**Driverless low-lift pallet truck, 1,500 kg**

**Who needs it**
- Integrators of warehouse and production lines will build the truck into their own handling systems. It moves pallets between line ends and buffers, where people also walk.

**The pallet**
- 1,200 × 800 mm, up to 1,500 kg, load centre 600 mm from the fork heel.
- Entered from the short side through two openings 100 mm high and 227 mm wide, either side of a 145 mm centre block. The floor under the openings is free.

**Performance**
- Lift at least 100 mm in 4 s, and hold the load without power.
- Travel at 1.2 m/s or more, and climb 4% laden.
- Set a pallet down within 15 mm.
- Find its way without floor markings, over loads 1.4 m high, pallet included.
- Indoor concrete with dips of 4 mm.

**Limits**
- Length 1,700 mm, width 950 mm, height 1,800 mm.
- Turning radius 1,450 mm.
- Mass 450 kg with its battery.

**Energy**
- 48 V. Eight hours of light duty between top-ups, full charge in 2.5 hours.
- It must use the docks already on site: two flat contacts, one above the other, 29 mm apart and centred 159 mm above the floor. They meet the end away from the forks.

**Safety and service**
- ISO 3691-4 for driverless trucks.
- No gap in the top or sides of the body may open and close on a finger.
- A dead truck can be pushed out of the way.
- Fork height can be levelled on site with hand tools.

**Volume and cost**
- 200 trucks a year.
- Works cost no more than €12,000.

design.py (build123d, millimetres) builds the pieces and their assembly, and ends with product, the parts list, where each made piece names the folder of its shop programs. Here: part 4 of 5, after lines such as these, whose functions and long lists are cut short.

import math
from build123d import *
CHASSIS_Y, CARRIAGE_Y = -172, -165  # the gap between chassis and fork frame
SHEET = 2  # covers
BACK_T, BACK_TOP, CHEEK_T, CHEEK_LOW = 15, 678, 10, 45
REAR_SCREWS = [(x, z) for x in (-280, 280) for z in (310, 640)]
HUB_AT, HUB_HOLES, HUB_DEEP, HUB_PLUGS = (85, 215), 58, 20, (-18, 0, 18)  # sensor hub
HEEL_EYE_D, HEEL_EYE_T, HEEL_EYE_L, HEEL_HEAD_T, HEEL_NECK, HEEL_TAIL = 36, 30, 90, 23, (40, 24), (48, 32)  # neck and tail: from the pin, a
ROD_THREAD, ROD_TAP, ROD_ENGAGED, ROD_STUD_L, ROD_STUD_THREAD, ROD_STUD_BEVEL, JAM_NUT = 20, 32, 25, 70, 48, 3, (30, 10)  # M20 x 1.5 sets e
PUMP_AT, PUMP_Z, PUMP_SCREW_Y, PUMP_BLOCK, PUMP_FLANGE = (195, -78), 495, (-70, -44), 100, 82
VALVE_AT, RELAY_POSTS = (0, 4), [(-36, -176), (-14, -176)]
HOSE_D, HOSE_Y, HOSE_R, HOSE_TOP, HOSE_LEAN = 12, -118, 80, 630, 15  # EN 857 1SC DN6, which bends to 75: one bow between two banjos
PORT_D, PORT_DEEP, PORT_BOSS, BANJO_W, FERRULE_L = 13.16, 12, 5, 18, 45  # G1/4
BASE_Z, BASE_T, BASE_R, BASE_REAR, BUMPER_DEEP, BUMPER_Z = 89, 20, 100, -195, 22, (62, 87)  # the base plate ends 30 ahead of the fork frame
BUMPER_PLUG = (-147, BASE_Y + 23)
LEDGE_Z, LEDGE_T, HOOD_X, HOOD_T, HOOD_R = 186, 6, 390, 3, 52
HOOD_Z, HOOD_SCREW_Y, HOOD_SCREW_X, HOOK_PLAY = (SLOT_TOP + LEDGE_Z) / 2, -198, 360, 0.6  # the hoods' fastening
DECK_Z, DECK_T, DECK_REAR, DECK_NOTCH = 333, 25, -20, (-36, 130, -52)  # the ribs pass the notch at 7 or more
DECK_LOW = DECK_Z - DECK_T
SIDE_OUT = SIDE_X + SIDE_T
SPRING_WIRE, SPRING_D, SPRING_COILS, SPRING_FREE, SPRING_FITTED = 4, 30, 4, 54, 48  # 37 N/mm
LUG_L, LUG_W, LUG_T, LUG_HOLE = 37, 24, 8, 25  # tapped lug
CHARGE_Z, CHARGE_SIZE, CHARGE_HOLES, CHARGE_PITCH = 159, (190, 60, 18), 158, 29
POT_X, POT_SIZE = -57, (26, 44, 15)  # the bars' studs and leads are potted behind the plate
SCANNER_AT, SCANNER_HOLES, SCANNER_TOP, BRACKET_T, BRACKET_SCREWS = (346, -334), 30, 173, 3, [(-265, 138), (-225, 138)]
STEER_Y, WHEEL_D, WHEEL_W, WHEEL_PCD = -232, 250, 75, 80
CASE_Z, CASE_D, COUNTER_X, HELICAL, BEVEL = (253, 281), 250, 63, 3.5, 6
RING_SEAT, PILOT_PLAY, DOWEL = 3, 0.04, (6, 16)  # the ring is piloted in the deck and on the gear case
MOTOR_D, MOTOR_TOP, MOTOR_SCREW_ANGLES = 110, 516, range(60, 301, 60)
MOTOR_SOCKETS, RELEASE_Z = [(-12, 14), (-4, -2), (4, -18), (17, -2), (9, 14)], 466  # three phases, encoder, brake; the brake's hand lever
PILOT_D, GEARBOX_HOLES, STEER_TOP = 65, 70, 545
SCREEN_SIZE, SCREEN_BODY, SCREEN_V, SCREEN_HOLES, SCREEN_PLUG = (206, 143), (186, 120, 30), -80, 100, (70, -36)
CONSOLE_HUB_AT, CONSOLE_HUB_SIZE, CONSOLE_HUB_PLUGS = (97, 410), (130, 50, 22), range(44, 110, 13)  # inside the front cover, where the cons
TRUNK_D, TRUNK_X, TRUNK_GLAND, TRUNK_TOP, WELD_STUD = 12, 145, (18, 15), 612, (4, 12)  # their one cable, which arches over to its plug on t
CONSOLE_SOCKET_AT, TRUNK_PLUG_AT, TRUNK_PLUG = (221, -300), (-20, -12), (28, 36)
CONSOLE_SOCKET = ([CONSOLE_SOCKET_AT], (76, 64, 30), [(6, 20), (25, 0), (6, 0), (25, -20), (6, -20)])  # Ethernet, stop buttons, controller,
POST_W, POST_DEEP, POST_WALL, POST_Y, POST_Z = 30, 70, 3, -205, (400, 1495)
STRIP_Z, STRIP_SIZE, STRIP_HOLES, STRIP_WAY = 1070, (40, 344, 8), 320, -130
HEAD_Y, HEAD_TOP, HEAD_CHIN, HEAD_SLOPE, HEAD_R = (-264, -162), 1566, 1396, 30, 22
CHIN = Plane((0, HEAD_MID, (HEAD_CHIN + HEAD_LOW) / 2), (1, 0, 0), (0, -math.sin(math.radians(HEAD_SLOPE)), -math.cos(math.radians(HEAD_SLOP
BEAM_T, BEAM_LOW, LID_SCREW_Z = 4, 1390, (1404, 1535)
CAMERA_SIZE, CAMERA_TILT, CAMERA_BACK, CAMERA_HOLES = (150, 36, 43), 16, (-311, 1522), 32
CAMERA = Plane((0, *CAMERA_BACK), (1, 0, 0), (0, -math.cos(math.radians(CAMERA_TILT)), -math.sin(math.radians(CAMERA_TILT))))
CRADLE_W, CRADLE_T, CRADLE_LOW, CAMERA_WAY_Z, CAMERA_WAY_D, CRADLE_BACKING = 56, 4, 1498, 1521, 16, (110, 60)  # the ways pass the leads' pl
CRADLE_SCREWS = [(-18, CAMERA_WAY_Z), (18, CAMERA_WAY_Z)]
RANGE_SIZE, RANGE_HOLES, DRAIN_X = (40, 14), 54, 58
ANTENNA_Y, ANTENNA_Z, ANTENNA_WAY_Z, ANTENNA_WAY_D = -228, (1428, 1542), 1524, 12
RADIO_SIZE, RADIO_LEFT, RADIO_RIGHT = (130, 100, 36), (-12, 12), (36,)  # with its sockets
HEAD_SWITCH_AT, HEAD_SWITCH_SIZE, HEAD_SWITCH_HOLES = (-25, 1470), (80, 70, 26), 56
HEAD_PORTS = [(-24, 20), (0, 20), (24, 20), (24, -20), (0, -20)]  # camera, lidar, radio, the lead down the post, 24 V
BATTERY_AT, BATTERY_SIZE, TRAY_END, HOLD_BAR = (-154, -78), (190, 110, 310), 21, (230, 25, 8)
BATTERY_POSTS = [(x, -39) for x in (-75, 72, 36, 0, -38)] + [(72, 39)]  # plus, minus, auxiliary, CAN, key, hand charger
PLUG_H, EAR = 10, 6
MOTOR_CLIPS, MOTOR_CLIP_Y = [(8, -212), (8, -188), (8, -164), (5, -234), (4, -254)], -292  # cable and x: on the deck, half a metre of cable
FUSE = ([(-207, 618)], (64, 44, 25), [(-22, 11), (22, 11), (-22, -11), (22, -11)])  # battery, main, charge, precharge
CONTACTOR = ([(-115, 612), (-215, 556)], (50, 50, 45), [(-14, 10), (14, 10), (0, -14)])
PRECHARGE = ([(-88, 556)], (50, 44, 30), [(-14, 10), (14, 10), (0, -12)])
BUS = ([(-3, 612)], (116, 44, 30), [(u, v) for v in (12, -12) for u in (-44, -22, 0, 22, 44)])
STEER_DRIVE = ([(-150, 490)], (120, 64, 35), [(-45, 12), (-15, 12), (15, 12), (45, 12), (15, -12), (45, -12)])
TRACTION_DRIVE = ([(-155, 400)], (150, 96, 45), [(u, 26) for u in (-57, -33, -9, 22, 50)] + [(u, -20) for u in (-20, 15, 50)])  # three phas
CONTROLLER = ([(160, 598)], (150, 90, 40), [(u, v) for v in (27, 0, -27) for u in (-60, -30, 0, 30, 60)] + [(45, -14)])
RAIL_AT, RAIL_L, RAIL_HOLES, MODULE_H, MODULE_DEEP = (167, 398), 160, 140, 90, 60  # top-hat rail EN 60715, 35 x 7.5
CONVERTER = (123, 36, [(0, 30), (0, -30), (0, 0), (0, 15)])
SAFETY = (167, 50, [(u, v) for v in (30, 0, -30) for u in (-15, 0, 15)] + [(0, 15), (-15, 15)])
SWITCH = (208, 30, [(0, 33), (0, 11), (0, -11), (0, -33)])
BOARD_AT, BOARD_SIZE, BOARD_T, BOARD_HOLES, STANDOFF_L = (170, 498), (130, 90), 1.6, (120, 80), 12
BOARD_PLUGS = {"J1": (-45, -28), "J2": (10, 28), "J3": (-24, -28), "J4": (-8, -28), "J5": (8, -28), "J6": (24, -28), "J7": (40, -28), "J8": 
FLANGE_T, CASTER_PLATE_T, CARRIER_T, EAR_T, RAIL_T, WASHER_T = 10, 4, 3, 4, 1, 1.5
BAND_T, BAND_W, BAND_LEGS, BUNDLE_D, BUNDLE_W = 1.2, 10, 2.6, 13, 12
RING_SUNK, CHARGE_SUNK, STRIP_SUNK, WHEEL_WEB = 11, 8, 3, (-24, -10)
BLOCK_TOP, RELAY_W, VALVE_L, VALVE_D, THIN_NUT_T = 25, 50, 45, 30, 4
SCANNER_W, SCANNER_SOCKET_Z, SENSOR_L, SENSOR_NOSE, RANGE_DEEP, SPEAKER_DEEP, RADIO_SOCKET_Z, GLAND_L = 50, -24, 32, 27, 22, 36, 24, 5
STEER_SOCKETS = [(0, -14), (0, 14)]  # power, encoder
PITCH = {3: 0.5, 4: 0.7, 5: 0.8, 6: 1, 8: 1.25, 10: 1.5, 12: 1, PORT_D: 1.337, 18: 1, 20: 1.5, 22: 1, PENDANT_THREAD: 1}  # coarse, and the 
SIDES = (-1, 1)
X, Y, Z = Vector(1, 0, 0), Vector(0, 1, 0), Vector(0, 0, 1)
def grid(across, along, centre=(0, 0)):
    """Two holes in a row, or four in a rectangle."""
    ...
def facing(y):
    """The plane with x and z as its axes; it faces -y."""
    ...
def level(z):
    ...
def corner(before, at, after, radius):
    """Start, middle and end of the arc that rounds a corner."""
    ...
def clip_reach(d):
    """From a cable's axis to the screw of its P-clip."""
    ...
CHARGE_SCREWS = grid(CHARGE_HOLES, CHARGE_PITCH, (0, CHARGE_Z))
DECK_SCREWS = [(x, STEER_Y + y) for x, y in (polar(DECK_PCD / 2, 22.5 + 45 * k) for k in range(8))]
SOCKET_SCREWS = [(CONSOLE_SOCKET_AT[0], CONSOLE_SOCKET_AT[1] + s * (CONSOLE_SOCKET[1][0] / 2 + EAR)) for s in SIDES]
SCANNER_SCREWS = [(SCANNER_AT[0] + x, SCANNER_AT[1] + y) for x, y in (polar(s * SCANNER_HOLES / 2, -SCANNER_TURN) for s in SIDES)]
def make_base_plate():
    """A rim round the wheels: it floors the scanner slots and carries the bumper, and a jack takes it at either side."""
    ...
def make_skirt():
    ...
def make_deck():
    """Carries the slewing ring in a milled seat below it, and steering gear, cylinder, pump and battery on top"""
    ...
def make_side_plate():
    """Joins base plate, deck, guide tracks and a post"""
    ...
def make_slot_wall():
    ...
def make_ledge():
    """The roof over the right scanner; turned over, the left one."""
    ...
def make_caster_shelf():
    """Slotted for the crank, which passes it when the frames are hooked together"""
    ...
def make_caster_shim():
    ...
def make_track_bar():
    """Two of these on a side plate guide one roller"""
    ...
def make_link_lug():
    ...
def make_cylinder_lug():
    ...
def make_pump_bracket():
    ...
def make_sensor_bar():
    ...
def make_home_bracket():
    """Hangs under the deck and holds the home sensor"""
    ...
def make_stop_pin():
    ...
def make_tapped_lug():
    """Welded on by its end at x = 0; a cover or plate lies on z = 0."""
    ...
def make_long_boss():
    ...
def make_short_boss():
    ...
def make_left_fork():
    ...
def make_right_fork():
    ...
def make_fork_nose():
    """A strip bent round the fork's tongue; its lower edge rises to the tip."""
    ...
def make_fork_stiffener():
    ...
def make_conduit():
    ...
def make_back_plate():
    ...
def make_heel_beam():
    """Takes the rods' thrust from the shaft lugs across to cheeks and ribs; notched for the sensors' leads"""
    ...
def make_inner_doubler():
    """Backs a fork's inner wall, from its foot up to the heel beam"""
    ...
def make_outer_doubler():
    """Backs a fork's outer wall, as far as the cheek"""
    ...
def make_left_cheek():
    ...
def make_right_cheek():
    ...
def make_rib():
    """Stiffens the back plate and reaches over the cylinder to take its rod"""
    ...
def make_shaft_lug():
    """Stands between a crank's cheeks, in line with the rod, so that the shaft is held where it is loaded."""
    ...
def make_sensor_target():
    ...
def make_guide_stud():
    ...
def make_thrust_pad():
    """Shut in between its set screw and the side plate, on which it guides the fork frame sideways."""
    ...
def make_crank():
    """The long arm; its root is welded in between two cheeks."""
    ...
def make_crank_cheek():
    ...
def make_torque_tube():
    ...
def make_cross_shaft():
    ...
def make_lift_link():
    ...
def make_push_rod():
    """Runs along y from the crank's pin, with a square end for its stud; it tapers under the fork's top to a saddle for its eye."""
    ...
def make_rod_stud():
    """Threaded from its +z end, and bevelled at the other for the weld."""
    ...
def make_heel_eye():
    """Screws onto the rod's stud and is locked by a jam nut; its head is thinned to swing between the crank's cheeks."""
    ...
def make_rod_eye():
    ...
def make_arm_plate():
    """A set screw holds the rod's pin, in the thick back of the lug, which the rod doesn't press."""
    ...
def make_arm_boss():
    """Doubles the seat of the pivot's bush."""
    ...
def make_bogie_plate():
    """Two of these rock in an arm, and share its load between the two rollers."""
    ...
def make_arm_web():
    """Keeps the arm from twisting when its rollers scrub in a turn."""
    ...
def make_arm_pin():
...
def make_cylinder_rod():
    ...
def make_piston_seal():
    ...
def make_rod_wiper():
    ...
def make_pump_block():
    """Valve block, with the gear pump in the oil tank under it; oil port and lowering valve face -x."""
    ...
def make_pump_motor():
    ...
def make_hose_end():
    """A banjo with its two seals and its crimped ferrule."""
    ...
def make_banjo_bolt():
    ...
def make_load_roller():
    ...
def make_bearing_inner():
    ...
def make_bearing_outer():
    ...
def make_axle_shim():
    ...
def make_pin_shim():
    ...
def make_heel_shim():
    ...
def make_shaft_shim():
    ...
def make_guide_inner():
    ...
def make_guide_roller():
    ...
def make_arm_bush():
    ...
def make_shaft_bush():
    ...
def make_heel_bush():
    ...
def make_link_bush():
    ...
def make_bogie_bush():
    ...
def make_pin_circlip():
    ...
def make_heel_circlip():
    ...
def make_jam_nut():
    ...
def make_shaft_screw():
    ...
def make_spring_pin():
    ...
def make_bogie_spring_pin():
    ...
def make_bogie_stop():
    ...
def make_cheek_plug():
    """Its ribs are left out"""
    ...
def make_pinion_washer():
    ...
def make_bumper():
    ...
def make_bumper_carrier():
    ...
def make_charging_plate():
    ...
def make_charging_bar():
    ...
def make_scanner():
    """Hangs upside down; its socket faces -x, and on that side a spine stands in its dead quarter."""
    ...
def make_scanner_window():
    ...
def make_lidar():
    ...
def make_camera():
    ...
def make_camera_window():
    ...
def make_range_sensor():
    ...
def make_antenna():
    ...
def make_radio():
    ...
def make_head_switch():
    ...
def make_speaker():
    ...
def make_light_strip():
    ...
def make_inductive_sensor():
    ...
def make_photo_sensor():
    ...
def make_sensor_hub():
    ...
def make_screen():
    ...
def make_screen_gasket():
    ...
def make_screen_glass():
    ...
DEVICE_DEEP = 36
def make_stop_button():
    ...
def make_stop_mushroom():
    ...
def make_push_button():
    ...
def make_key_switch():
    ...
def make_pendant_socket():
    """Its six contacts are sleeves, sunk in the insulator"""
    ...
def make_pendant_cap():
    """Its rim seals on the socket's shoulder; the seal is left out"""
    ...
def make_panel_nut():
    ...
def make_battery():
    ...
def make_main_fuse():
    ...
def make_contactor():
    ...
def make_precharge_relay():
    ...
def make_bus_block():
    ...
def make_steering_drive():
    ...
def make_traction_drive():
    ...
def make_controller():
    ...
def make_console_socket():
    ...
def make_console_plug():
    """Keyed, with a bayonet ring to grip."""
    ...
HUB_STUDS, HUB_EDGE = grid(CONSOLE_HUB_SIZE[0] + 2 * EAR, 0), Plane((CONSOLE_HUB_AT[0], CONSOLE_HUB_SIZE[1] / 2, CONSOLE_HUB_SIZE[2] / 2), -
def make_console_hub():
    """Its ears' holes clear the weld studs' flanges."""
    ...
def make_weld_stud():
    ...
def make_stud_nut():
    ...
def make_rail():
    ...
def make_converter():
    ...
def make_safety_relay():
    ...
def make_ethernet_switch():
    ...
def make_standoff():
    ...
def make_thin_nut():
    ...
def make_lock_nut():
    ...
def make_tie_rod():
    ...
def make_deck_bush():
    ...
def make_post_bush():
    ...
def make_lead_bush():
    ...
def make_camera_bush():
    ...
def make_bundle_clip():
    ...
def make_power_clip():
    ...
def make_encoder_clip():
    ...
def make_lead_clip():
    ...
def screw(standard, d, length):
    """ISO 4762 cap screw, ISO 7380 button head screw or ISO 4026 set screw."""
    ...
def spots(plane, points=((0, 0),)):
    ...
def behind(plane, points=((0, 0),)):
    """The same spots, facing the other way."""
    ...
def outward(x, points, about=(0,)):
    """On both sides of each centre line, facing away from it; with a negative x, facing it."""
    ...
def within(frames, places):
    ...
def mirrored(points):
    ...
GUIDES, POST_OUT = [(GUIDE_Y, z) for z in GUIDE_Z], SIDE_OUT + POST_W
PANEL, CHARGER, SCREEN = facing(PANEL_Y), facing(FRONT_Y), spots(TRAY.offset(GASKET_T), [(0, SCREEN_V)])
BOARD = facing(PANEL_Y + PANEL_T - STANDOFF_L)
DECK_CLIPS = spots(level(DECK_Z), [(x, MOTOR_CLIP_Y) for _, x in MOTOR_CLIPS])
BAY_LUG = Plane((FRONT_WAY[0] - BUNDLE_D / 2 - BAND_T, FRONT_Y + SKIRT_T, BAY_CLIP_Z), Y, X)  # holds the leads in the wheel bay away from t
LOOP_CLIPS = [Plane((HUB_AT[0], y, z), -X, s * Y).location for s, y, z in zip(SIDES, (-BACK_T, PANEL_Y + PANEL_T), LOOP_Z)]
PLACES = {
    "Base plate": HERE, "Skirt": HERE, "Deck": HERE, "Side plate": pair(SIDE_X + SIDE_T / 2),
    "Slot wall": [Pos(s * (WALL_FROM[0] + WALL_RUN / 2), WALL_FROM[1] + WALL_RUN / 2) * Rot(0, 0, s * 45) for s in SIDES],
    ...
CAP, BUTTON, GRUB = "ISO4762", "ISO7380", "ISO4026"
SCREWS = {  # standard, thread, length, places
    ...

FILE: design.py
    "Rear cover screw": (BUTTON, 6, 12, behind(facing(SHEET), REAR_SCREWS)),
    "Hood screw": (BUTTON, 5, 10, outward(HOOD_X, [(HOOD_SCREW_Y, HOOD_Z)]) + behind(facing(CHASSIS_Y), mirrored([(HOOD_SCREW_X, HOOD_Z)]))),
    "Scanner screw": (BUTTON, 4, 8, spots(level(SCANNER_TOP + BRACKET_T), mirrored(SCANNER_SCREWS))),
    "Bracket screw": (CAP, 5, 12, outward(SIDE_OUT + BRACKET_T, BRACKET_SCREWS)),
    "Charging screw": (CAP, 5, 16, spots(CHARGER.offset(CHARGE_SIZE[2] - CHARGE_SUNK), CHARGE_SCREWS)),
    "Strip screw": (BUTTON, 3, 8, outward(POST_OUT + STRIP_SIZE[2] - STRIP_SUNK, [(POST_Y, STRIP_Z + s * STRIP_HOLES / 2) for s in SIDES])),
    "Panel screw": (CAP, 5, 12, spots(PANEL, PANEL_SCREWS)),
    "Unit screw": (CAP, 4, 8, spots(PANEL.offset(EAR_T), UNIT_SCREWS)),

    "Socket screw": (CAP, 4, 10, spots(level(DECK_Z + EAR_T), SOCKET_SCREWS)),
    "Rail screw": (BUTTON, 4, 6, spots(PANEL.offset(RAIL_T), RAIL_SCREWS)),
    "Clip screw": (BUTTON, 4, 8, [at * Pos(clip_reach(d), 0, BAND_LEGS) for at, d in zip(DECK_CLIPS + LOOP_CLIPS, (*(d for d, _ in MOTOR_CLIPS), 4, 4))]),
    "Bundle screw": (BUTTON, 5, 10, spots(BAY_LUG.offset(BAND_LEGS), [(LUG_HOLE, 0)])),
    "Board screw": (CAP, 3, 6, spots(BOARD.offset(BOARD_T), STANDOFFS)),
    "Lid screw": (BUTTON, 5, 10, behind(facing(HEAD_Y[1] + SHEET), LID_SCREWS)),
    "Radio screw": (BUTTON, 4, 10, behind(facing(HEAD_Y[1] + SHEET), RADIO_SCREWS)),
    "Range screw": (BUTTON, 4, 10, spots(CHIN, grid(RANGE_HOLES, 0))),
    "Camera screw": (BUTTON, 4, 10, behind(CAMERA.offset(-CRADLE_T), grid(CAMERA_HOLES, 0))),
    "Cradle screw": (CAP, 4, 10, behind(facing(HEAD_Y[0] + SHEET + CRADLE_T), CRADLE_SCREWS)),
    "Screen screw": (BUTTON, 4, 8, within(SCREEN, behind(level(-SCREEN_BODY[2] - SHEET), grid(SCREEN_HOLES, 0)))),
    "Lidar screw": (CAP, 5, 20, behind(level(HEAD_TOP - SHEET - BEAM_T), LIDAR_SCREWS)),
    "Hub screw": (CAP, 4, 25, spots(facing(-BACK_T - HUB_DEEP), grid(HUB_HOLES, 0, HUB_AT))),
}
PLACES |= {name: spec[3] for name, spec in SCREWS.items()}


# ---------------------------------------------------------------- Copies by name, and steps of assembly

def every(*names):
    return [f"{name}-{k + 1}" for name in names for k in range(len(PLACES[name]))]


def place(copy):
    name, number = copy.rsplit("-", 1)
    return PLACES[name][int(number) - 1]


def side(s, copies):
    """The copies on the left (-1) or on the right (1)."""
    return [copy for copy in copies if s * (round(place(copy).position.X) or (-1 if copy.endswith("-1") else 1)) > 0]


def put(copies, way=Z, travel=150, then=()):
    if then:
        return [{"put": copies, "path": [[round(v * travel, 4) for v in way], *([*move] for move in then)]}]
    return [{"put": copies, "from": [round(v, 5) for v in way], "travel": travel}]


def axially(copies, travel=45, then=()):
    """Each along its own axis; those that point the same way in one step."""
    ways = {}
    for copy in copies:
        ways.setdefault(tuple(round(v, 5) + 0 for v in Plane(place(copy)).z_dir), []).append(copy)
    return [step for way, alike in ways.items() for step in put(alike, way, travel, then)]


def sideways(copies, travel=80, then=()):
    """From the left and from the right; with a negative travel, from the middle."""
    return [step for s in SIDES for step in put(side(s, copies), math.copysign(1, travel) * s * X, abs(travel), then)]


def group(name, *steps):
    return [{"group": name, "steps": [step for run in steps for step in run]}]


def joins(kind, these, those):
    """Each of these to those: all to one, or in turn."""
    return [[copy, those[k * len(those) // len(these)], kind] for k, copy in enumerate(these)]


def tapped(plane, points, d, depth, male=False):
    ends = [[[round(v, 3) for v in plane.from_local_coords((*p, z))] for z in (0, depth)] for p in points]
    return [{"male": male, "d": d, "pitch": PITCH[d], "from": a, "to": b} for a, b in ends]


def made(material, finish, *names, **more):
    return {name: {"folder": name.lower().replace(" ", "_"), "material": material, "finish": finish, **more} for name in names}


def bought(sold_as, material, finish, grams, threads=None):
    return {"bought": sold_as, "material": material, "finish": finish, "grams": grams, **({"threads": threads} if threads else {})}


def hinge(name, on, at, axis=X, **more):
    return {"name": name, "type": "hinge", "on": on, "moves": name, "at": [*at], "axis": [*axis], **more}


def placed(piece, name):
    return [at * piece for at in PLACES[name]]


def screws(name):
    return placed(screw(*SCREWS[name][:3]), name)


# ---------------------------------------------------------------- Harness

def socket(copy, point, way=Z, body="chassis"):
    """Where a cable leaves a copy, from its piece's coordinates."""
    plane = Plane(place(copy))
    return body, plane.from_local_coords(point), plane.from_local_coords(way) - plane.origin


def sockets(copy, points, height, body="chassis"):
    return [socket(copy, (*p, height + PLUG_H), Z, body) for p in points]


def clipped(copy, d, way=1, body="chassis"):
    """Where a cable enters a P-clip and where it leaves."""
    return [socket(copy, (0, s * way * BAND_W / 2, d / 2 + BAND_T), way * Y, body) for s in SIDES]


def rounded(body, at, radius):
    """Points and directions along the corners of a run."""
    through = []
    for k in range(1, len(at) - 1):
        a, b = (at[k] - at[k - 1]).normalized(), (at[k + 1] - at[k]).normalized()
        if a.get_angle(b) < 1:
            through.append((body, at[k], a))
        else:
            arc = [(body, p, way) for p, way in zip(corner(*at[k - 1:k + 2], radius), (a, (a + b).normalized(), b))]
            through += arc if a.get_angle(b) > 45 else arc[::2]
    return through


def cable(d, colour, start, out, corners, into, end, before=(), radius=0):
    """Leaves one socket by out, rounds its corners and enters the other by into. A cable that crosses a joint starts at its clip; before is its loop."""
    at = [start[1], start[1] + start[2] * out, *map(Vector, corners), *([end[1] + end[2] * into] if into else []), end[1]]
    through = [*before, start, *rounded(start[0], at, radius or BEND * d), (*end[:2], -end[2])]
    return {"d": d, "finish": f"{colour} rubber", "through": [[body, [round(v, 2) for v in p], [round(v, 4) for v in way]] for body, p, way in through]}


def arch(plug, top, clip, d):
    """From the traction motor up, over to the left front corner, and down to its clip on the deck."""
    foot = clip[1] - (BEND * 8 + 5) * Y
    over = Vector(foot.X - plug[1].X, foot.Y - plug[1].Y)
    down = Vector(foot.X, foot.Y, top - ARCH_R)
    crest = [Vector(p.X, p.Y, top) + s * ARCH_R * over.normalized() for s, p in ((1, plug[1]), (-1, foot))]
    return [plug, *(("chassis", p, over.normalized()) for p in crest), ("chassis", down, -Z), *rounded("chassis", [down, foot, clip[1]], BEND * d), clip]


BEND = 3.5  # diameters
ARCH_R, ARCH_TOPS = 70, (610, 610, 610, 624, 624)
FUSED, MAIN, CHARGE_RELAY, SOFT_START, BUS_BAR, STEER_AMP, TRACTION_AMP, CONTROL = (sockets(copy, spec[2], spec[1][2]) for copy, spec in (
    ("Main fuse-1", FUSE), ("Contactor-1", CONTACTOR), ("Contactor-2", CONTACTOR), ("Precharge relay-1", PRECHARGE), ("Bus block-1", BUS),
    ("Steering drive-1", STEER_DRIVE), ("Traction drive-1", TRACTION_DRIVE), ("Controller-1", CONTROLLER)))
PLUS, MINUS = BUS_BAR[:5], BUS_BAR[5:]
DC_DC, SAFE, NET = (sockets(copy, spec[2], MODULE_DEEP) for copy, spec in (("Converter-1", CONVERTER), ("Safety relay-1", SAFETY), ("Ethernet switch-1", SWITCH)))
OUTPUT = {name: socket("Output board-1", (*p, BOARD_T)) for name, p in BOARD_PLUGS.items()}
CELLS = sockets("Battery-1", BATTERY_POSTS, BATTERY_SIZE[2])
BARS = [socket("Charging plate-1", (POT_X - POT_SIZE[0] / 2, s * 6, 4.5 - POT_SIZE[2]), -X) for s in SIDES]
WHEEL_MOTOR, STEER_MOTOR = sockets("Motor cap-1", MOTOR_SOCKETS, MOTOR_TOP, "steering"), sockets("Steering motor-1", STEER_SOCKETS, STEER_TOP)
PUMP_POSTS = [socket("Pump motor-1", (-RELAY_W / 2 - PLUG_H, y, -z), -X) for y, z in RELAY_POSTS]
PUMP_COIL, VALVE = socket("Pump motor-1", (10, -44, 180), -Y), socket("Pump block-1", (-PUMP_BLOCK / 2 - VALVE_L + 15, VALVE_AT[0], VALVE_AT[1] - VALVE_D / 2), -Z)
OIL_IN, OIL_OUT = (socket(copy, (FERRULE_L, 0, BANJO_W / 2), X, body) for copy, body in zip(every("Hose end"), ("cylinder", "chassis")))
HOSE_RISE = [(HOSE_TOP - at.Z) / way.Z for _, at, way in (OIL_IN, OIL_OUT)]
STOPS, KEY, LAMPS, PENDANT = ([[socket(copy, (s * 4, 0, -DEVICE_DEEP), -Z) for s in SIDES] for copy in every(name)] for name in ("Stop button", "Key switch", "Push button", "Pendant socket"))
SCANS, EDGE_LEAD = [socket(copy, (-SCANNER_W / 2 - PLUG_H, 0, SCANNER_SOCKET_Z), -X) for copy in every("Scanner")], socket("Bumper carrier-1", (BUMPER_PLUG[0], BUMPER_PLUG[1] + 7, BASE_Z - BASE_T - 6.5), Y)
DISPLAY = socket("Screen-1", (*SCREEN_PLUG, -SCREEN_BODY[2] - PLUG_H), -Z)
GATHERED = [socket("Console hub-1", HUB_EDGE.from_local_coords((x, 0, PLUG_H)), Y) for x in CONSOLE_HUB_PLUGS]
TRUNK = socket("Console hub-1", HUB_EDGE.from_local_coords((TRUNK_X, 0, TRUNK_GLAND[1])), Y), socket("Console plug-1", (0, 0, TRUNK_PLUG[1]))
TRUNK_RISE = [(TRUNK_TOP - at.Z) / way.Z for _, at, way in TRUNK]
SPREAD = sockets("Console socket-1", CONSOLE_SOCKET[2], CONSOLE_SOCKET[1][2])
STRIPS = [socket(copy, (0, STRIP_WAY, 1 - GLAND_L), -Z) for copy in every("Light strip")]
RADIO = [socket("Radio-1", (s * (RADIO_SIZE[0] / 2 + PLUG_H), v, RADIO_SOCKET_Z), s * X) for s, row in zip(SIDES, (RADIO_LEFT, RADIO_RIGHT)) for v in row]
HEAD_NET = sockets("Head switch-1", HEAD_PORTS, HEAD_SWITCH_SIZE[2])
AERIALS = [socket(copy, (-GLAND_L, 0, ANTENNA_WAY_Z), -X) for copy in every("Antenna")]
LIDAR, EYE = socket("Lidar-1", (0, 0, -PLUG_H), -Z), socket("Camera-1", (0, 0, -GLAND_L), -Z)
RANGER, VOICE = socket("Range sensor-1", (0, 0, -SHEET - RANGE_DEEP - PLUG_H), -Z), socket("Speaker-1", (0, 0, SPEAKER_DEEP))
SWITCHES = [socket(copy, (0, 0, SENSOR_L)) for copy in every("Inductive sensor")]
BEAMS = [socket(copy, (0, 0, SENSOR_L), Z, "forks") for copy in every("Photo sensor")]
HUB = [socket("Sensor hub-1", (u, s * (20 + PLUG_H), HUB_DEEP / 2), s * Y, "forks") for s, row in zip(SIDES, (HUB_PLUGS, [0])) for u in row]

DECK_HOLD = [clipped(copy, d) for copy, (d, _) in zip(every("Power clip", "Encoder clip", "Lead clip"), MOTOR_CLIPS)]
ARCHES = [arch(plug, top, clip[0], d) for plug, top, clip, (d, _) in zip(WHEEL_MOTOR, ARCH_TOPS, DECK_HOLD, MOTOR_CLIPS)]
RISING, FALLING = clipped("Lead clip-2", 4, -1, "forks"), clipped("Lead clip-3", 4, -1)
LIFT_LOOP = [HUB[3], ("forks", RISING[0][1] - 80 * Z, Z), *RISING, ("chassis", (HUB_AT[0], -90, 540), -Y), FALLING[0]]

# Rails
#   48 V: battery, 30 Ah -> fuse holder, 80 A way -> main contactor -> bus block -> traction drive (40 A, 120 A peak), steering drive (10 A, 30 A peak), pump (28 A)
#   48 V precharge: fuse holder, 5 A way -> precharge relay and its resistor -> bus block; the main contactor closes once the drives' capacitors are full
#   48 V charge: bars, 15 A -> charging contactor, closed by the controller once docked -> fuse holder, 25 A way -> battery, with the main contactor open or shut
#   48 V hand charger, 15 A: pendant socket -> console plug -> blocking diode in the console socket -> the battery's own charge socket; it wakes a flat battery, and the battery can't reach the console
#   24 V: battery's fused auxiliary socket, which the key turns on -> converter, 10 A -> Ethernet switch, head switch (3 A fuse), and output board -> controller, which feeds sensors, safety controller and console
#   24 V behind the stop circuit, 2.5 A: board J9 -> safety controller's contact -> back to J9, for brake, lowering valve and pump relay
# Loads and inputs
#   traction motor and encoder: traction drive; its brake: board J3. Steering motor and encoder: steering drive. Drives and battery: controller, by CAN, whose leads also carry the drives' 24 V logic supply
#   lowering valve: board J4; pump's start relay: J5; light strips: J6 and J7; the controller switches these through J2
#   stop buttons and bumper: safety controller, which drops main contactor, precharge, both drives' torque enable and J9, so that the brake closes and the forks stand
#   scanners: safety controller, which reads speed and steering angle through the drives' stop leads and picks the warning, protective and docking fields to suit; a tripped field gives a braked stop with the contactor shut
#   home and stroke sensors, fork sensors by their hub, range sensor, key, buttons, pendant and speaker: controller
#   screen: powered Ethernet from the switch; lidar, camera and radio: powered Ethernet from the head switch; antennas: radio
#   all that the console holds: console hub -> one trunk, with slack for the front cover's way off -> console plug; pulling the plug opens the key's and the stop buttons' circuits
# Signal and 24 V cables carry all their cores in one sheath; fixed runs are tied in bundles and the traction motor's leads lie in spiral wrap, and ties and wrap are left out
CABLES = [
    cable(HOSE_D, "black", OIL_IN, HOSE_RISE[0], [], HOSE_RISE[1], OIL_OUT, radius=HOSE_R),  # pressure hose
    cable(3, "grey", BEAMS[0], 20, [(-151, 1045, 75), (-151, -42, 75), (-125, -42, 75), (-103, -23, 88), (67, -23, 88)], 40, HUB[0]),  # fork tips, through the conduits
    cable(3, "grey", BEAMS[1], 20, [(151, 1045, 75), (151, -42, 75), (125, -42, 75), (103, -23, 88)], 40, HUB[2]),
    cable(3, "grey", BEAMS[2], 14, [(30, -61, 58), (30, -25, 58)], 97, HUB[1]),  # pallet sensor
    cable(8, "orange", DECK_HOLD[0][1], 30, [], 52, TRACTION_AMP[0], ARCHES[0]),  # traction motor: a torsion-rated core of 10 mm2 for each phase
    cable(8, "orange", DECK_HOLD[1][1], 30, [], 52, TRACTION_AMP[1], ARCHES[1]),
    cable(8, "orange", DECK_HOLD[2][1], 30, [], 52, TRACTION_AMP[2], ARCHES[2]),
    cable(5, "blue", DECK_HOLD[3][1], 60, [(-234, -227, 380)], 22, TRACTION_AMP[5], ARCHES[3]),  # its encoder and brake
    cable(4, "grey", DECK_HOLD[4][1], 127, [(-254, -160, 453), (70, -160, 453), (70, -178, 500), (146, -178, 500)], 18, OUTPUT["J3"], ARCHES[4]),
    cable(8, "red", CELLS[0], 31, [(-229, -216, 686)], 31, FUSED[0]),  # 48 V
    cable(8, "black", CELLS[1], 31, [(-82, -180, 686), (41, -180, 686), (41, -224, 645)], 34, MINUS[4]),
    cable(8, "red", FUSED[1], 49, [], 29, MAIN[0]),
    cable(8, "red", MAIN[1], 35, [], 34, PLUS[1]),
    cable(8, "red", PLUS[0], 29, [(-133, -250, 548)], 45, TRACTION_AMP[3]),
    cable(8, "black", MINUS[0], 29, [(-105, -250, 530)], 45, TRACTION_AMP[4]),
    cable(6, "red", PLUS[3], 24, [(19, -214, 671), (19, -167, 671), (111, -167, 671)], 49, PUMP_POSTS[0]),
    cable(6, "black", MINUS[3], 22, [(52, -212, 568), (84, -212, 600), (84, -212, 662), (84, -92, 662)], 40, PUMP_POSTS[1]),
    cable(5, "black", MINUS[1], 22, [], 22, STEER_AMP[1]),
    cable(5, "red", PLUS[2], 26, [(-3, -216, 666), (-136, -216, 666), (-136, -216, 618), (-195, -216, 618)], 21, STEER_AMP[0]),
    cable(3, "red", FUSED[3], 19, [(-102, -204, 607)], 14, SOFT_START[0]),  # precharge
    cable(3, "red", SOFT_START[1], 14, [(68, -204, 566), (68, -204, 624)], 14, PLUS[4]),
    cable(7, "orange", STEER_AMP[2], 45, [(-58, -240, 502), (-58, -308, 502), (86, -308, 502), (86, -308, 582)], 27, STEER_MOTOR[0]),  # steering motor and encoder
    cable(5, "blue", STEER_AMP[3], 45, [(-105, -240, 555), (-105, -198, 555), (140, -198, 555), (140, -198, 594)], 39, STEER_MOTOR[1]),
    cable(5, "red", BARS[0], 58, [(-128, -331, 200), (-128, -331, 380), (-150, -290, 380), (-150, -290, 460), (-229, -290, 460), (-229, -250, 500)], 45, CHARGE_RELAY[0]),  # charging, through the clip in the wheel bay
    cable(5, "black", BARS[1], 52, [(-122, -331, 205), (-122, -331, 642), (-122, -216, 642), (-14, -216, 642)], 24, MINUS[2]),
    cable(5, "red", CHARGE_RELAY[1], 19, [], 39, FUSED[2]),
    cable(4, "grey", CONTROL[0], 22, [(68, -222, 625), (68, -192, 625), (68, -192, 582), (-178, -192, 582), (-178, -192, 542), (-178, -222, 542)], 17, CHARGE_RELAY[2]),
    cable(6, "red", SPREAD[4], 90, [(259, -176, 463), (259, -176, 662), (254, -140, 708), (-82, -140, 708), (-82, -95, 708)], 29, CELLS[5]),  # hand charger
    cable(6, "black", CELLS[2], 38, [(123, -117, 693), (123, -253, 693)], 35, DC_DC[1]),  # 24 V
    cable(3, "grey", SPREAD[3], 70, [(249, -178, 443), (249, -178, 666), (236, -152, 701), (-192, -152, 701)], 46, CELLS[4]),
    cable(4, "black", DC_DC[2], 17, [(132, -237, 362), (191, -237, 362)], 17, NET[3]),
    cable(5, "black", DC_DC[0], 21, [], 80, OUTPUT["J1"]),
    cable(4, "black", OUTPUT["J8"], 54, [(130, -217, 541)], 17, CONTROL[11]),
    cable(4, "grey", CONTROL[13], 17, [(190, -217, 542), (190, -192, 542)], 24, OUTPUT["J2"]),  # board outputs
    cable(4, "grey", OUTPUT["J4"], 20, [(162, -180, 510), (26, -180, 510), (26, -78, 510), (80, -78, 510), (80, -78, 468)], 16, VALVE),
    cable(4, "grey", OUTPUT["J5"], 33, [(176, -194, 675), (176, -164, 675)], 42, PUMP_COIL),
    cable(4, "grey", OUTPUT["J6"], 25, [(170, -168, 452), (-250, -168, 452), (-250, -168, 402), (-250, -223, 402), (-260, -223, 380), (-300, -223, 380), (-300, -223, 700), (-300, -205, 800)], 19, STRIPS[0]),  # light strips, inside the posts
    cable(4, "grey", OUTPUT["J7"], 17, [(227, -180, 458), (227, -180, 380), (227, -223, 380), (300, -223, 380), (300, -223, 700), (300, -205, 800)], 19, STRIPS[1]),
    cable(6, "blue", NET[1], 28, [(208, -248, 360), (242, -248, 360), (256, -230, 360), (310, -230, 360), (310, -230, 1512), (265, -230, 1512), (265, -230, 1430), (50, -230, 1430), (30, -230, 1450)], 32, HEAD_NET[3]),  # up the right post to the head
    cable(4, "black", DC_DC[3], 32, [(240, -252, 413), (240, -219, 366), (314, -219, 366), (314, -219, 1506), (275, -219, 1506), (275, -219, 1415), (-25, -219, 1415)], 21, HEAD_NET[4]),
    cable(4, "grey", CONTROL[7], 30, [(160, -230, 648), (-250, -230, 648), (-250, -230, 360), (-310, -230, 360), (-310, -230, 1512), (-130, -230, 1512)], 32, VOICE),  # up the left post to speaker and range sensor
    cable(4, "grey", CONTROL[15], 16, [(74, -216, 584), (74, -186, 584), (-64, -186, 584), (-64, -186, 396), (-64, -219, 396), (-250, -219, 396), (-250, -219, 366), (-314, -219, 366), (-314, -219, 1506), (-230, -219, 1506), (-230, -219, 1408), (-80, -219, 1408), (-50, -184, 1417)], 24, RANGER),
    cable(4, "grey", FALLING[1], 20, [(36, -143, 415), (36, -143, 548), (36, -180, 548), (75, -226, 548), (140, -226, 548)], 26, CONTROL[12], LIFT_LOOP),  # one loop across the lift
    cable(4, "yellow", SCANS[0], 20, [(-272, -330, 149), (-272, -330, 368), (-272, -367, 368), (182, -367, 368), (182, -245, 368)], 25, SAFE[6]),  # stop circuit
    cable(4, "yellow", SCANS[1], 20, [(272, -330, 149), (272, -330, 368), (272, -241, 368)], 21, SAFE[8]),
    cable(4, "yellow", EDGE_LEAD, 52, [(-147, -338, 190), (-125, -336, 218), (-125, -336, 354), (-125, -366, 354), (104, -366, 354), (104, -318, 354), (104, -318, 420), (104, -246, 420), (167, -246, 420)], 26, SAFE[7]),
    cable(4, "yellow", SAFE[3], 26, [(152, -246, 348), (152, -168, 348), (-105, -168, 348), (-105, -220, 348)], 15, TRACTION_AMP[7]),
    cable(4, "yellow", SAFE[4], 26, [(86, -246, 398), (86, -246, 478), (86, -162, 478), (-70, -162, 478), (-70, -210, 478)], 15, STEER_AMP[5]),
    cable(4, "yellow", SAFE[0], 20, [(152, -240, 636), (-115, -240, 636)], 35, MAIN[2]),
    cable(4, "yellow", SAFE[9], 20, [(134, -240, 413), (134, -240, 492), (134, -168, 492), (-58, -168, 492), (-58, -168, 544), (-58, -210, 544)], 20, SOFT_START[2]),
    cable(4, "yellow", SPREAD[1], 27, [(182, -262, 398)], 18, SAFE[5]),
    cable(4, "grey", SAFE[2], 37, [(179, -257, 598), (179, -219, 598)], 19, CONTROL[9]),
    cable(4, "yellow", SAFE[10], 17, [(136, -237, 448), (136, -205, 448)], 20, OUTPUT["J9"]),
    cable(4, "violet", CONTROL[10], 16, [(100, -216, 380), (100, -168, 380), (-76, -168, 380), (-76, -222, 380)], 17, TRACTION_AMP[6]),  # CAN
    cable(4, "violet", CONTROL[5], 22, [(100, -222, 660), (-82, -222, 660), (-82, -222, 478)], 27, STEER_AMP[4]),
    cable(4, "violet", CONTROL[1], 16, [(130, -216, 672), (-124, -216, 672), (-124, -117, 672)], 17, CELLS[3]),
    cable(5, "blue", CONTROL[14], 29, [(220, -229, 508), (208, -241, 497)], 21, NET[0]),  # Ethernet
    cable(5, "blue", SPREAD[0], 19, [(188, -260, 391)], 15, NET[2]),
    cable(3, "grey", SWITCHES[0], 13, [(-194, -326, 280), (-125, -326, 280), (-125, -326, 366), (-125, -294, 366), (98, -294, 366), (98, -294, 598)], 94, CONTROL[6]),  # home and stroke sensors
    cable(3, "grey", SWITCHES[1], 46, [(58, -138, 598), (164, -138, 598), (164, -138, 660), (164, -216, 660), (164, -216, 598)], 16, CONTROL[8]),
    cable(3, "grey", SWITCHES[2], 40, [(58, -132, 650), (158, -132, 664), (160, -214, 664)], 14, CONTROL[2]),
    cable(3, "grey", LAMPS[1][0], 14, [], 14, LAMPS[0][1]),  # console
    cable(3, "grey", LAMPS[0][0], 13, [(-227, -221, 669)], 13, KEY[0][1]),
    cable(3, "grey", LAMPS[2][1], 14, [], 14, LAMPS[3][0]),
    cable(3, "grey", LAMPS[3][1], 14, [], 14, PENDANT[0][0]),
    cable(4, "yellow", STOPS[0][0], 18, [(-249, -259, 649), (44, -259, 649)], 160, GATHERED[0]),
    cable(3, "grey", LAMPS[1][1], 24, [(-146, -248, 656), (57, -248, 656), (57, -270, 636)], 150, GATHERED[1]),
    cable(5, "blue", DISPLAY, 24, [], 130, GATHERED[2]),
    cable(6, "red", PENDANT[0][1], 24, [(215, -270, 655), (180, -326, 636), (125, -327, 626)], 145, GATHERED[3]),
    cable(3, "grey", LAMPS[2][0], 19, [(146, -300, 655), (140, -320, 634), (116, -320, 618)], 130, GATHERED[4]),
    cable(4, "yellow", STOPS[1][1], 17, [(215, -318, 627), (130, -316, 623)], 135, GATHERED[5]),
    cable(TRUNK_D, "black", TRUNK[0], TRUNK_RISE[0], [], TRUNK_RISE[1], TRUNK[1]),  # the trunk
    cable(5, "grey", SPREAD[2], 62, [(232, -242, 480), (232, -242, 625)], 20, CONTROL[4]),
    cable(5, "blue", LIDAR, 22, [], 20, HEAD_NET[1]),  # head
    cable(3, "blue", EYE, 13, [(0, -280, 1521), (0, -243, 1521), (-49, -243, 1521), (-49, -243, 1490)], 20, HEAD_NET[0]),
    cable(5, "blue", HEAD_NET[2], 24, [(34, -222, 1477)], 21, RADIO[1]),
    cable(3, "black", AERIALS[0], 15, [(-313, -257, 1524), (-313, -257, 1464), (39, -257, 1464), (39, -210, 1453)], 16, RADIO[0]),
    cable(3, "black", AERIALS[1], 86, [(242, -228, 1501)], 37, RADIO[2]),
]


if __name__ == "__main__":
    assembly = Compound(children=[
        *placed(make_base_plate(), "Base plate"),  # Base plate
        *placed(make_skirt(), "Skirt"),  # Skirt
        *placed(make_deck(), "Deck"),  # Deck
        *placed(make_side_plate(), "Side plate"),  # Side plate
        *placed(make_slot_wall(), "Slot wall"),  # Slot wall
        *placed(make_ledge(), "Ledge"),  # Ledge
        *placed(make_caster_shelf(), "Caster shelf"),  # Caster shelf
        *placed(make_track_bar(), "Track bar"),  # Track bar
        *placed(make_link_lug(), "Link lug"),  # Link lug
        *placed(make_cylinder_lug(), "Cylinder lug"),  # Cylinder lug
        *placed(make_pump_bracket(), "Pump bracket"),  # Pump bracket
        *placed(make_sensor_bar(), "Sensor bar"),  # Sensor bar
        *placed(make_home_bracket(), "Home bracket"),  # Home bracket
        *placed(make_stop_pin(), "Stop pin"),  # Stop pin
        *placed(make_tapped_lug(), "Tapped lug"),  # Tapped lug
        *placed(make_tapped_lug(), "Console lug"),  # Console lug
        *placed(make_long_boss(), "Long boss"),  # Long boss
        *placed(make_short_boss(), "Short boss"),  # Short boss
        *placed(make_left_fork(), "Left fork"),  # Left fork
        *placed(make_right_fork(), "Right fork"),  # Right fork
        *placed(make_fork_nose(), "Fork nose"),  # Fork nose
        *placed(make_fork_stiffener(), "Fork stiffener"),  # Fork stiffener
        *placed(make_conduit(), "Conduit"),  # Conduit
        *placed(make_back_plate(), "Back plate"),  # Back plate
        *placed(make_left_cheek(), "Left cheek"),  # Left cheek
        *placed(make_right_cheek(), "Right cheek"),  # Right cheek
        *placed(make_rib(), "Rib"),  # Rib
        *placed(make_shaft_lug(), "Shaft lug"),  # Shaft lug
        *placed(make_sensor_target(), "Sensor target"),  # Sensor target
        *placed(make_heel_beam(), "Heel beam"),  # Heel beam
        *placed(make_inner_doubler(), "Inner doubler"),  # Inner doubler
        *placed(make_outer_doubler(), "Outer doubler"),  # Outer doubler
        *placed(make_guide_stud(), "Guide stud"),  # Guide stud
        *placed(make_thrust_pad(), "Thrust pad"),  # Thrust pad
        *placed(make_guide_inner(), "Guide inner"),  # Guide inner
        *placed(make_guide_roller(), "Guide roller"),  # Guide roller
        *placed(make_crank(), "Crank"),  # Crank
        *placed(make_crank_cheek(), "Crank cheek"),  # Crank cheek
        *placed(make_torque_tube(), "Torque tube"),  # Torque tube
        *placed(make_cross_shaft(), "Cross shaft"),  # Cross shaft
        *placed(make_shaft_bush(), "Shaft bush"),  # Shaft bush
        *placed(make_shaft_shim(), "Shaft shim"),  # Shaft shim
        *placed(make_shaft_screw(), "Shaft screw"),  # Shaft screw
        *placed(make_lift_link(), "Lift link"),  # Lift link
        *placed(make_link_bush(), "Link bush"),  # Link bush
        *placed(make_link_pin(), "Link pin"),  # Link pin
        *placed(make_pin_shim(), "Pin shim"),  # Pin shim
        *placed(make_pin_circlip(), "Pin circlip"),  # Pin circlip
        *placed(make_heel_bush(), "Heel bush"),  # Heel bush
        *placed(make_heel_pin(), "Heel pin"),  # Heel pin
        *placed(make_heel_shim(), "Heel shim"),  # Heel shim
        *placed(make_heel_circlip(), "Heel circlip"),  # Heel circlip
        *placed(make_push_rod(), "Push rod"),  # Push rod
        *placed(make_rod_stud(), "Rod stud"),  # Rod stud
        *placed(make_jam_nut(), "Jam nut"),  # Jam nut
        *placed(make_heel_eye(), "Heel eye"),  # Heel eye
        *placed(make_rod_eye(), "Rod eye"),  # Rod eye
        *placed(make_rod_pin(), "Rod pin"),  # Rod pin
        *placed(make_arm_plate(), "Arm plate"),  # Arm plate
        *placed(make_arm_boss(), "Arm boss"),  # Arm boss
        *placed(make_arm_web(), "Arm web"),  # Arm web
        *placed(make_arm_bush(), "Arm bush"),  # Arm bush
        *placed(make_arm_pin(), "Arm pin"),  # Arm pin
        *placed(make_bogie_bush(), "Bogie bush"),  # Bogie bush
        *placed(make_bogie_pin(), "Bogie pin"),  # Bogie pin
        *placed(make_bogie_plate(), "Bogie plate"),  # Bogie plate
        *placed(make_bogie_spring_pin(), "Bogie spring pin"),  # Bogie spring pin
        *placed(make_bogie_stop(), "Bogie stop"),  # Bogie stop
        *placed(make_roller_axle(), "Roller axle"),  # Roller axle
        *placed(make_load_roller(), "Load roller"),  # Load roller
        *placed(make_axle_shim(), "Axle shim"),  # Axle shim
        *placed(make_bearing_inner(), "Bearing inner"),  # Bearing inner
        *placed(make_bearing_outer(), "Bearing outer"),  # Bearing outer
        *placed(make_spring_pin(), "Spring pin"),  # Spring pin
        *placed(make_cylinder_barrel(), "Cylinder barrel"),  # Cylinder barrel
        *placed(make_cylinder_rod(), "Cylinder rod"),  # Cylinder rod
        *placed(make_piston_seal(), "Piston seal"),  # Piston seal
        *placed(make_rod_wiper(), "Rod wiper"),  # Rod wiper
        *placed(make_pump_block(), "Pump block"),  # Pump block
        *placed(make_pump_motor(), "Pump motor"),  # Pump motor
        *placed(make_hose_end(), "Hose end"),  # Hose end
        *placed(make_banjo_bolt(), "Banjo bolt"),  # Banjo bolt
        *placed(make_gear_case(), "Gear case"),  # Gear case
        *placed(make_input_pinion(), "Input pinion"),  # Input pinion
        *placed(make_countershaft(), "Countershaft"),  # Countershaft
        *placed(make_wheel_shaft(), "Wheel shaft"),  # Wheel shaft
        *placed(make_wheel_centre(), "Wheel centre"),  # Wheel centre
        *placed(make_tyre(), "Tyre"),  # Tyre
        *placed(make_countershaft_bearing(), "Countershaft bearing"),  # Countershaft bearing
        *placed(make_taper_bearing(), "Taper bearing"),  # Taper bearing
        *placed(make_shaft_seal(), "Shaft seal"),  # Shaft seal
        *placed(make_slewing_gear(), "Slewing gear"),  # Slewing gear
        *placed(make_slewing_ring(), "Slewing ring"),  # Slewing ring
        *placed(make_ring_dowel(), "Ring dowel"),  # Ring dowel
        *placed(make_motor_housing(), "Motor housing"),  # Motor housing
        *placed(make_motor_stator(), "Motor stator"),  # Motor stator
        *placed(make_motor_rotor(), "Motor rotor"),  # Motor rotor
        *placed(make_motor_bearing(), "Motor bearing"),  # Motor bearing
        *placed(make_brake_disc(), "Brake disc"),  # Brake disc
        *placed(make_brake_magnet(), "Brake magnet"),  # Brake magnet
        *placed(make_brake_lever(), "Brake lever"),  # Brake lever
        *placed(make_encoder(), "Encoder"),  # Encoder
        *placed(make_motor_cap(), "Motor cap"),  # Motor cap
        *placed(make_steering_gearbox(), "Steering gearbox"),  # Steering gearbox
        *placed(make_steering_shaft(), "Steering shaft"),  # Steering shaft
        *placed(make_steering_motor(), "Steering motor"),  # Steering motor
        *placed(make_steering_rotor(), "Steering rotor"),  # Steering rotor
        *placed(make_steering_pinion(), "Steering pinion"),  # Steering pinion
        *placed(make_pinion_washer(), "Pinion washer"),  # Pinion washer
        *placed(make_caster_shim(), "Caster shim"),  # Caster shim
        *placed(make_caster_plate(), "Caster plate"),  # Caster plate
        *placed(make_caster_fork(), "Caster fork"),  # Caster fork

        *placed(make_caster_rocker(), "Caster rocker"),  # Caster rocker
        *placed(make_caster_spring(), "Caster spring"),  # Caster spring
        *placed(make_caster_wheel(), "Caster wheel"),  # Caster wheel
        *placed(make_caster_cap(), "Caster cap"),  # Caster cap
        *placed(make_front_cover(), "Front cover"),  # Front cover
        *placed(make_console(), "Console"),  # Console
        *placed(make_rear_cover(), "Rear cover"),  # Rear cover
        *placed(make_sleeve_side(), "Sleeve side"),  # Sleeve side
        *placed(make_sleeve_front(), "Sleeve front"),  # Sleeve front
        *placed(make_top_guard(), "Top guard"),  # Top guard
        *placed(make_cheek_plug(), "Cheek plug"),  # Cheek plug
        *placed(make_scanner_hood(), "Scanner hood"),  # Scanner hood
        *placed(make_hood_hook(), "Hood hook"),  # Hood hook
        *placed(make_recess_cheek(), "Recess cheek"),  # Recess cheek
        *placed(make_screen(), "Screen"),  # Screen
        *placed(make_screen_glass(), "Screen glass"),  # Screen glass
        *placed(make_screen_gasket(), "Screen gasket"),  # Screen gasket
        *placed(make_screen_clamp(), "Screen clamp"),  # Screen clamp
        *placed(make_stop_button(), "Stop button"),  # Stop button
        *placed(make_stop_mushroom(), "Stop mushroom"),  # Stop mushroom
        *placed(make_key_switch(), "Key switch"),  # Key switch
        *placed(make_push_button(), "Push button"),  # Push button
        *placed(make_pendant_socket(), "Pendant socket"),  # Pendant socket
        *placed(make_pendant_cap(), "Pendant cap"),  # Pendant cap
        *placed(make_panel_nut(), "Panel nut"),  # Panel nut
        *placed(make_console_hub(), "Console hub"),  # Console hub
        *placed(make_weld_stud(), "Weld stud"),  # Weld stud
        *placed(make_stud_nut(), "Stud nut"),  # Stud nut
        *placed(make_console_socket(), "Console socket"),  # Console socket
        *placed(make_console_plug(), "Console plug"),  # Console plug
        *placed(make_left_scanner_bracket(), "Left scanner bracket"),  # Left scanner bracket
        *placed(make_right_scanner_bracket(), "Right scanner bracket"),  # Right scanner bracket
        *placed(make_scanner(), "Scanner"),  # Scanner
        *placed(make_scanner_window(), "Scanner window"),  # Scanner window
        *placed(make_bumper(), "Bumper"),  # Bumper
        *placed(make_bumper_carrier(), "Bumper carrier"),  # Bumper carrier
        *placed(make_charging_plate(), "Charging plate"),  # Charging plate
        *placed(make_charging_bar(), "Charging bar"),  # Charging bar
        *placed(make_thin_nut(), "Thin nut"),  # Thin nut
        *placed(make_post(), "Post"),  # Post
        *placed(make_foot_bar(), "Foot bar"),  # Foot bar
        *placed(make_head_bar(), "Head bar"),  # Head bar
        *placed(make_light_strip(), "Light strip"),  # Light strip
        *placed(make_head_shell(), "Head shell"),  # Head shell
        *placed(make_head_front(), "Head front"),  # Head front
        *placed(make_head_beam(), "Head beam"),  # Head beam
        *placed(make_head_lid(), "Head lid"),  # Head lid
        *placed(make_lidar_pedestal(), "Lidar pedestal"),  # Lidar pedestal
        *placed(make_lidar(), "Lidar"),  # Lidar
        *placed(make_camera_cradle(), "Camera cradle"),  # Camera cradle
        *placed(make_cradle_backing(), "Cradle backing"),  # Cradle backing
        *placed(make_camera(), "Camera"),  # Camera
        *placed(make_camera_window(), "Camera window"),  # Camera window
        *placed(make_range_sensor(), "Range sensor"),  # Range sensor
        *placed(make_antenna(), "Antenna"),  # Antenna
        *placed(make_radio(), "Radio"),  # Radio
        *placed(make_head_switch(), "Head switch"),  # Head switch
        *placed(make_speaker(), "Speaker"),  # Speaker
        *placed(make_battery(), "Battery"),  # Battery
        *placed(make_battery_tray(), "Battery tray"),  # Battery tray
        *placed(make_battery_bar(), "Battery bar"),  # Battery bar
        *placed(make_tie_rod(), "Tie rod"),  # Tie rod
        *placed(make_lock_nut(), "Lock nut"),  # Lock nut
        *placed(make_electrical_plate(), "Electrical plate"),  # Electrical plate
        *placed(make_main_fuse(), "Main fuse"),  # Main fuse
        *placed(make_contactor(), "Contactor"),  # Contactor
        *placed(make_precharge_relay(), "Precharge relay"),  # Precharge relay
        *placed(make_bus_block(), "Bus block"),  # Bus block
        *placed(make_steering_drive(), "Steering drive"),  # Steering drive
        *placed(make_traction_drive(), "Traction drive"),  # Traction drive
        *placed(make_controller(), "Controller"),  # Controller
        *placed(make_rail(), "Rail"),  # Rail
        *placed(make_converter(), "Converter"),  # Converter
        *placed(make_safety_relay(), "Safety relay"),  # Safety relay
        *placed(make_ethernet_switch(), "Ethernet switch"),  # Ethernet switch
        *placed(make_standoff(), "Standoff"),  # Standoff
        *placed(make_output_board(), "Output board"),  # Output board
        *placed(make_inductive_sensor(), "Inductive sensor"),  # Inductive sensor
        *placed(make_photo_sensor(), "Photo sensor"),  # Photo sensor
        *placed(make_sensor_hub(), "Sensor hub"),  # Sensor hub
        *placed(make_power_clip(), "Power clip"),  # Power clip
        *placed(make_encoder_clip(), "Encoder clip"),  # Encoder clip
        *placed(make_lead_clip(), "Lead clip"),  # Lead clip
        *placed(make_bundle_clip(), "Bundle clip"),  # Bundle clip
        *placed(make_deck_bush(), "Deck bush"),  # Deck bush
        *placed(make_post_bush(), "Post bush"),  # Post bush
        *placed(make_lead_bush(), "Lead bush"),  # Lead bush
        *placed(make_camera_bush(), "Camera bush"),  # Camera bush
        *screws("Bumper screw"),  # Bumper screw
        *screws("Caster screw"),  # Caster screw
        *screws("Ring screw"),  # Ring screw
        *screws("Deck screw"),  # Deck screw
        *screws("Motor screw"),  # Motor screw
        *screws("Wheel screw"),  # Wheel screw
        *screws("Gearbox screw"),  # Gearbox screw
        *screws("Pinion screw"),  # Pinion screw
        *screws("Pump screw"),  # Pump screw
        *screws("Flange screw"),  # Flange screw
        *screws("Pad screw"),  # Pad screw
        *screws("Arm screw"),  # Arm screw
        *screws("Post screw"),  # Post screw
        *screws("Head screw"),  # Head screw
        *screws("Guard screw"),  # Guard screw
        *screws("Cover screw"),  # Cover screw
        *screws("Console screw"),  # Console screw
        *screws("Rear cover screw"),  # Rear cover screw
        *screws("Hood screw"),  # Hood screw
        *screws("Scanner screw"),  # Scanner screw
        *screws("Bracket screw"),  # Bracket screw
        *screws("Charging screw"),  # Charging screw
        *screws("Strip screw"),  # Strip screw
        *screws("Panel screw"),  # Panel screw
        *screws("Unit screw"),  # Unit screw
        *screws("Socket screw"),  # Socket screw
        *screws("Rail screw"),  # Rail screw
        *screws("Clip screw"),  # Clip screw
        *screws("Bundle screw"),  # Bundle screw
        *screws("Board screw"),  # Board screw
        *screws("Lid screw"),  # Lid screw
        *screws("Radio screw"),  # Radio screw
        *screws("Range screw"),  # Range screw
        *screws("Camera screw"),  # Camera screw
        *screws("Cradle screw"),  # Cradle screw
        *screws("Screen screw"),  # Screen screw
        *screws("Lidar screw"),  # Lidar screw
        *screws("Hub screw"),  # Hub screw
    ])

    S235, S355, DC01, ALLOY = "mild steel S235", "structural steel S355", "steel DC01", "alloy steel 42CrMo4"
    GREY, ORANGE, BLACK, BRIGHT = "#58595b paint", "#e8892b paint", "#1b1b1c paint", "bright steel"
    GEARBOX = "helical-bevel wheel gearbox 21:1, 280 Nm, oil filled"
    WHEEL = "drive wheel 250 x 75, polyurethane 93 Shore A on cast iron"
    SLEWING = "sealed four-point slewing ring 196, 84 teeth of module 3"
    MOTOR = "servo motor 48 V 1.5 kW 4.8 Nm 3000 rpm with safety encoder and 24 V spring brake 10 Nm with hand release"
    GEARMOTOR = "servo gearmotor 48 V 400 W 1.27 Nm with multi-turn absolute encoder and planetary gearbox 30:1"
    CASTER = f"sprung swivel caster 75, plate 100 x 85, polyurethane, 300 kg; two compression springs, wire {SPRING_WIRE}, outer {SPRING_D}, {SPRING_COILS} active coils, free length {SPRING_FREE}"
    CYLINDER = "hydraulic cylinder 40/25 x 120, 180 bar, with eyes, hose-burst valve and a breather on the rod side"
    POWER_PACK = "hydraulic power pack 48 V 1 kW 3.8 l/min with tank, start relay, check valve, 170 bar relief, 24 V lowering valve and flow regulator"
    TRACK_ROLLER = "sealed track roller bearing LR5204, 20 x 52 x 20.6"
    EDGE = "conductive rubber safety bumper on its steel carrier"
    CHARGE = "two-pole charging contact plate 60 A with potted leads"
    SCANNER = "safety laser scanner 24 V 3 W, 270 degrees, with switched protective and warning fields"
    CAMERA_UNIT = "depth camera 5 W, powered over Ethernet"
    TOUCHSCREEN = "touchscreen 10 inch 24 V 8 W, Ethernet"
    STOP = "emergency stop button 22 mm, two opening contacts, 24 V"
    PENDANT_UNIT = "six-pole panel socket 22 mm with touch-proof sunk contacts and a sealed screw cap, for the hand pendant; two poles of 15 A for the hand charger"
    CONSOLE_COUPLING = "keyed bayonet plug and socket box with touch-proof contacts: 24 signal poles, Ethernet, and two poles of 15 A behind an ideal blocking diode 80 V"
    M22 = tapped(Plane.XY, [(0, 0)], 22, -16, True)

    PIECES = {
        **made(S235, BLACK, "Base plate"),
        **made(S235, GREY, "Skirt", "Side plate", "Slot wall", "Ledge", "Caster shelf", "Pump bracket", "Sensor bar", "Home bracket", "Tapped lug", "Long boss", "Short boss"),
        **made(S235, GREY, "Left fork", "Right fork", "Fork nose", "Conduit", "Left cheek", "Right cheek", "Sensor target"),
        **made(S355, GREY, "Deck", "Track bar", "Link lug", "Cylinder lug", "Stop pin"),
        **made(S355, GREY, "Fork stiffener", "Back plate", "Heel beam", "Inner doubler", "Outer doubler", "Rib", "Shaft lug", "Guide stud"),
        **made(S355, GREY, "Crank", "Crank cheek", "Torque tube", "Lift link", "Arm plate", "Arm boss", "Arm web", "Bogie plate"),
        **made(S355, "zinc steel", "Push rod", "Rod eye"),
        **made(S355, "zinc steel", "Rod stud", threads=tapped(level(ROD_STUD_L / 2), [(0, 0)], ROD_THREAD, -ROD_STUD_THREAD, True)),
        **made(S355, "zinc steel", "Heel eye", threads=tapped(facing(HEEL_EYE_L), [(0, 0)], ROD_THREAD, ROD_TAP)),
        **made(ALLOY, "blackened steel", "Cross shaft", "Link pin", "Heel pin", "Rod pin", "Arm pin", "Bogie pin", "Roller axle", "Steering pinion"),
        **made("phosphor bronze", "bronze", "Thrust pad"),
        **made(DC01, ORANGE, "Front cover", "Console", "Recess cheek", "Rear cover", "Sleeve side", "Sleeve front", "Top guard"),
        **made(S235, ORANGE, "Console lug", folder="tapped_lug"),
        **made(DC01, GREY, "Head shell", "Head front", "Head lid"),
        **made(S235, GREY, "Scanner hood", "Hood hook", "Post", "Foot bar", "Head bar", "Head beam", "Camera cradle", "Cradle backing"),
        **made(S235, "zinc steel", "Caster shim", "Screen clamp", "Left scanner bracket", "Right scanner bracket", "Battery tray", "Battery bar", "Electrical plate"),
        **made("aluminium 6061-T6", GREY, "Lidar pedestal"),
        **made("FR4", "green plastic", "Output board"),

        "Gear case": bought(GEARBOX, "cast iron", "#3c4a5a paint", 13500, tapped(level(CASE_Z[1]), RING_SCREWS, 10, -22) + tapped(level(CASE_Z[1]), MOTOR_SCREWS, 8, -20)),
        "Input pinion": bought(GEARBOX, "steel", BRIGHT, 70), "Countershaft": bought(GEARBOX, "steel", BRIGHT, 1100), "Countershaft bearing": bought(GEARBOX, "steel", BRIGHT, 39),
        "Wheel shaft": bought(GEARBOX, "steel", BRIGHT, 3000, tapped(AXLE.offset(WHEEL_WEB[1]), WHEEL_SCREWS, 10, 12)),
        "Taper bearing": bought(GEARBOX, "steel", BRIGHT, 220), "Shaft seal": bought(GEARBOX, "rubber NBR", "black rubber", 15),
        "Wheel centre": bought(WHEEL, "cast iron", "#3c4a5a paint", 5800), "Tyre": bought(WHEEL, "polyurethane", "#a8442a plastic", 1150),
        "Slewing gear": bought(SLEWING, "steel", BRIGHT, 3200),
        "Slewing ring": bought(SLEWING, "steel", BRIGHT, 2300, tapped(level(DECK_LOW + RING_SEAT), [(x, y - STEER_Y) for x, y in DECK_SCREWS], 8, -20)),
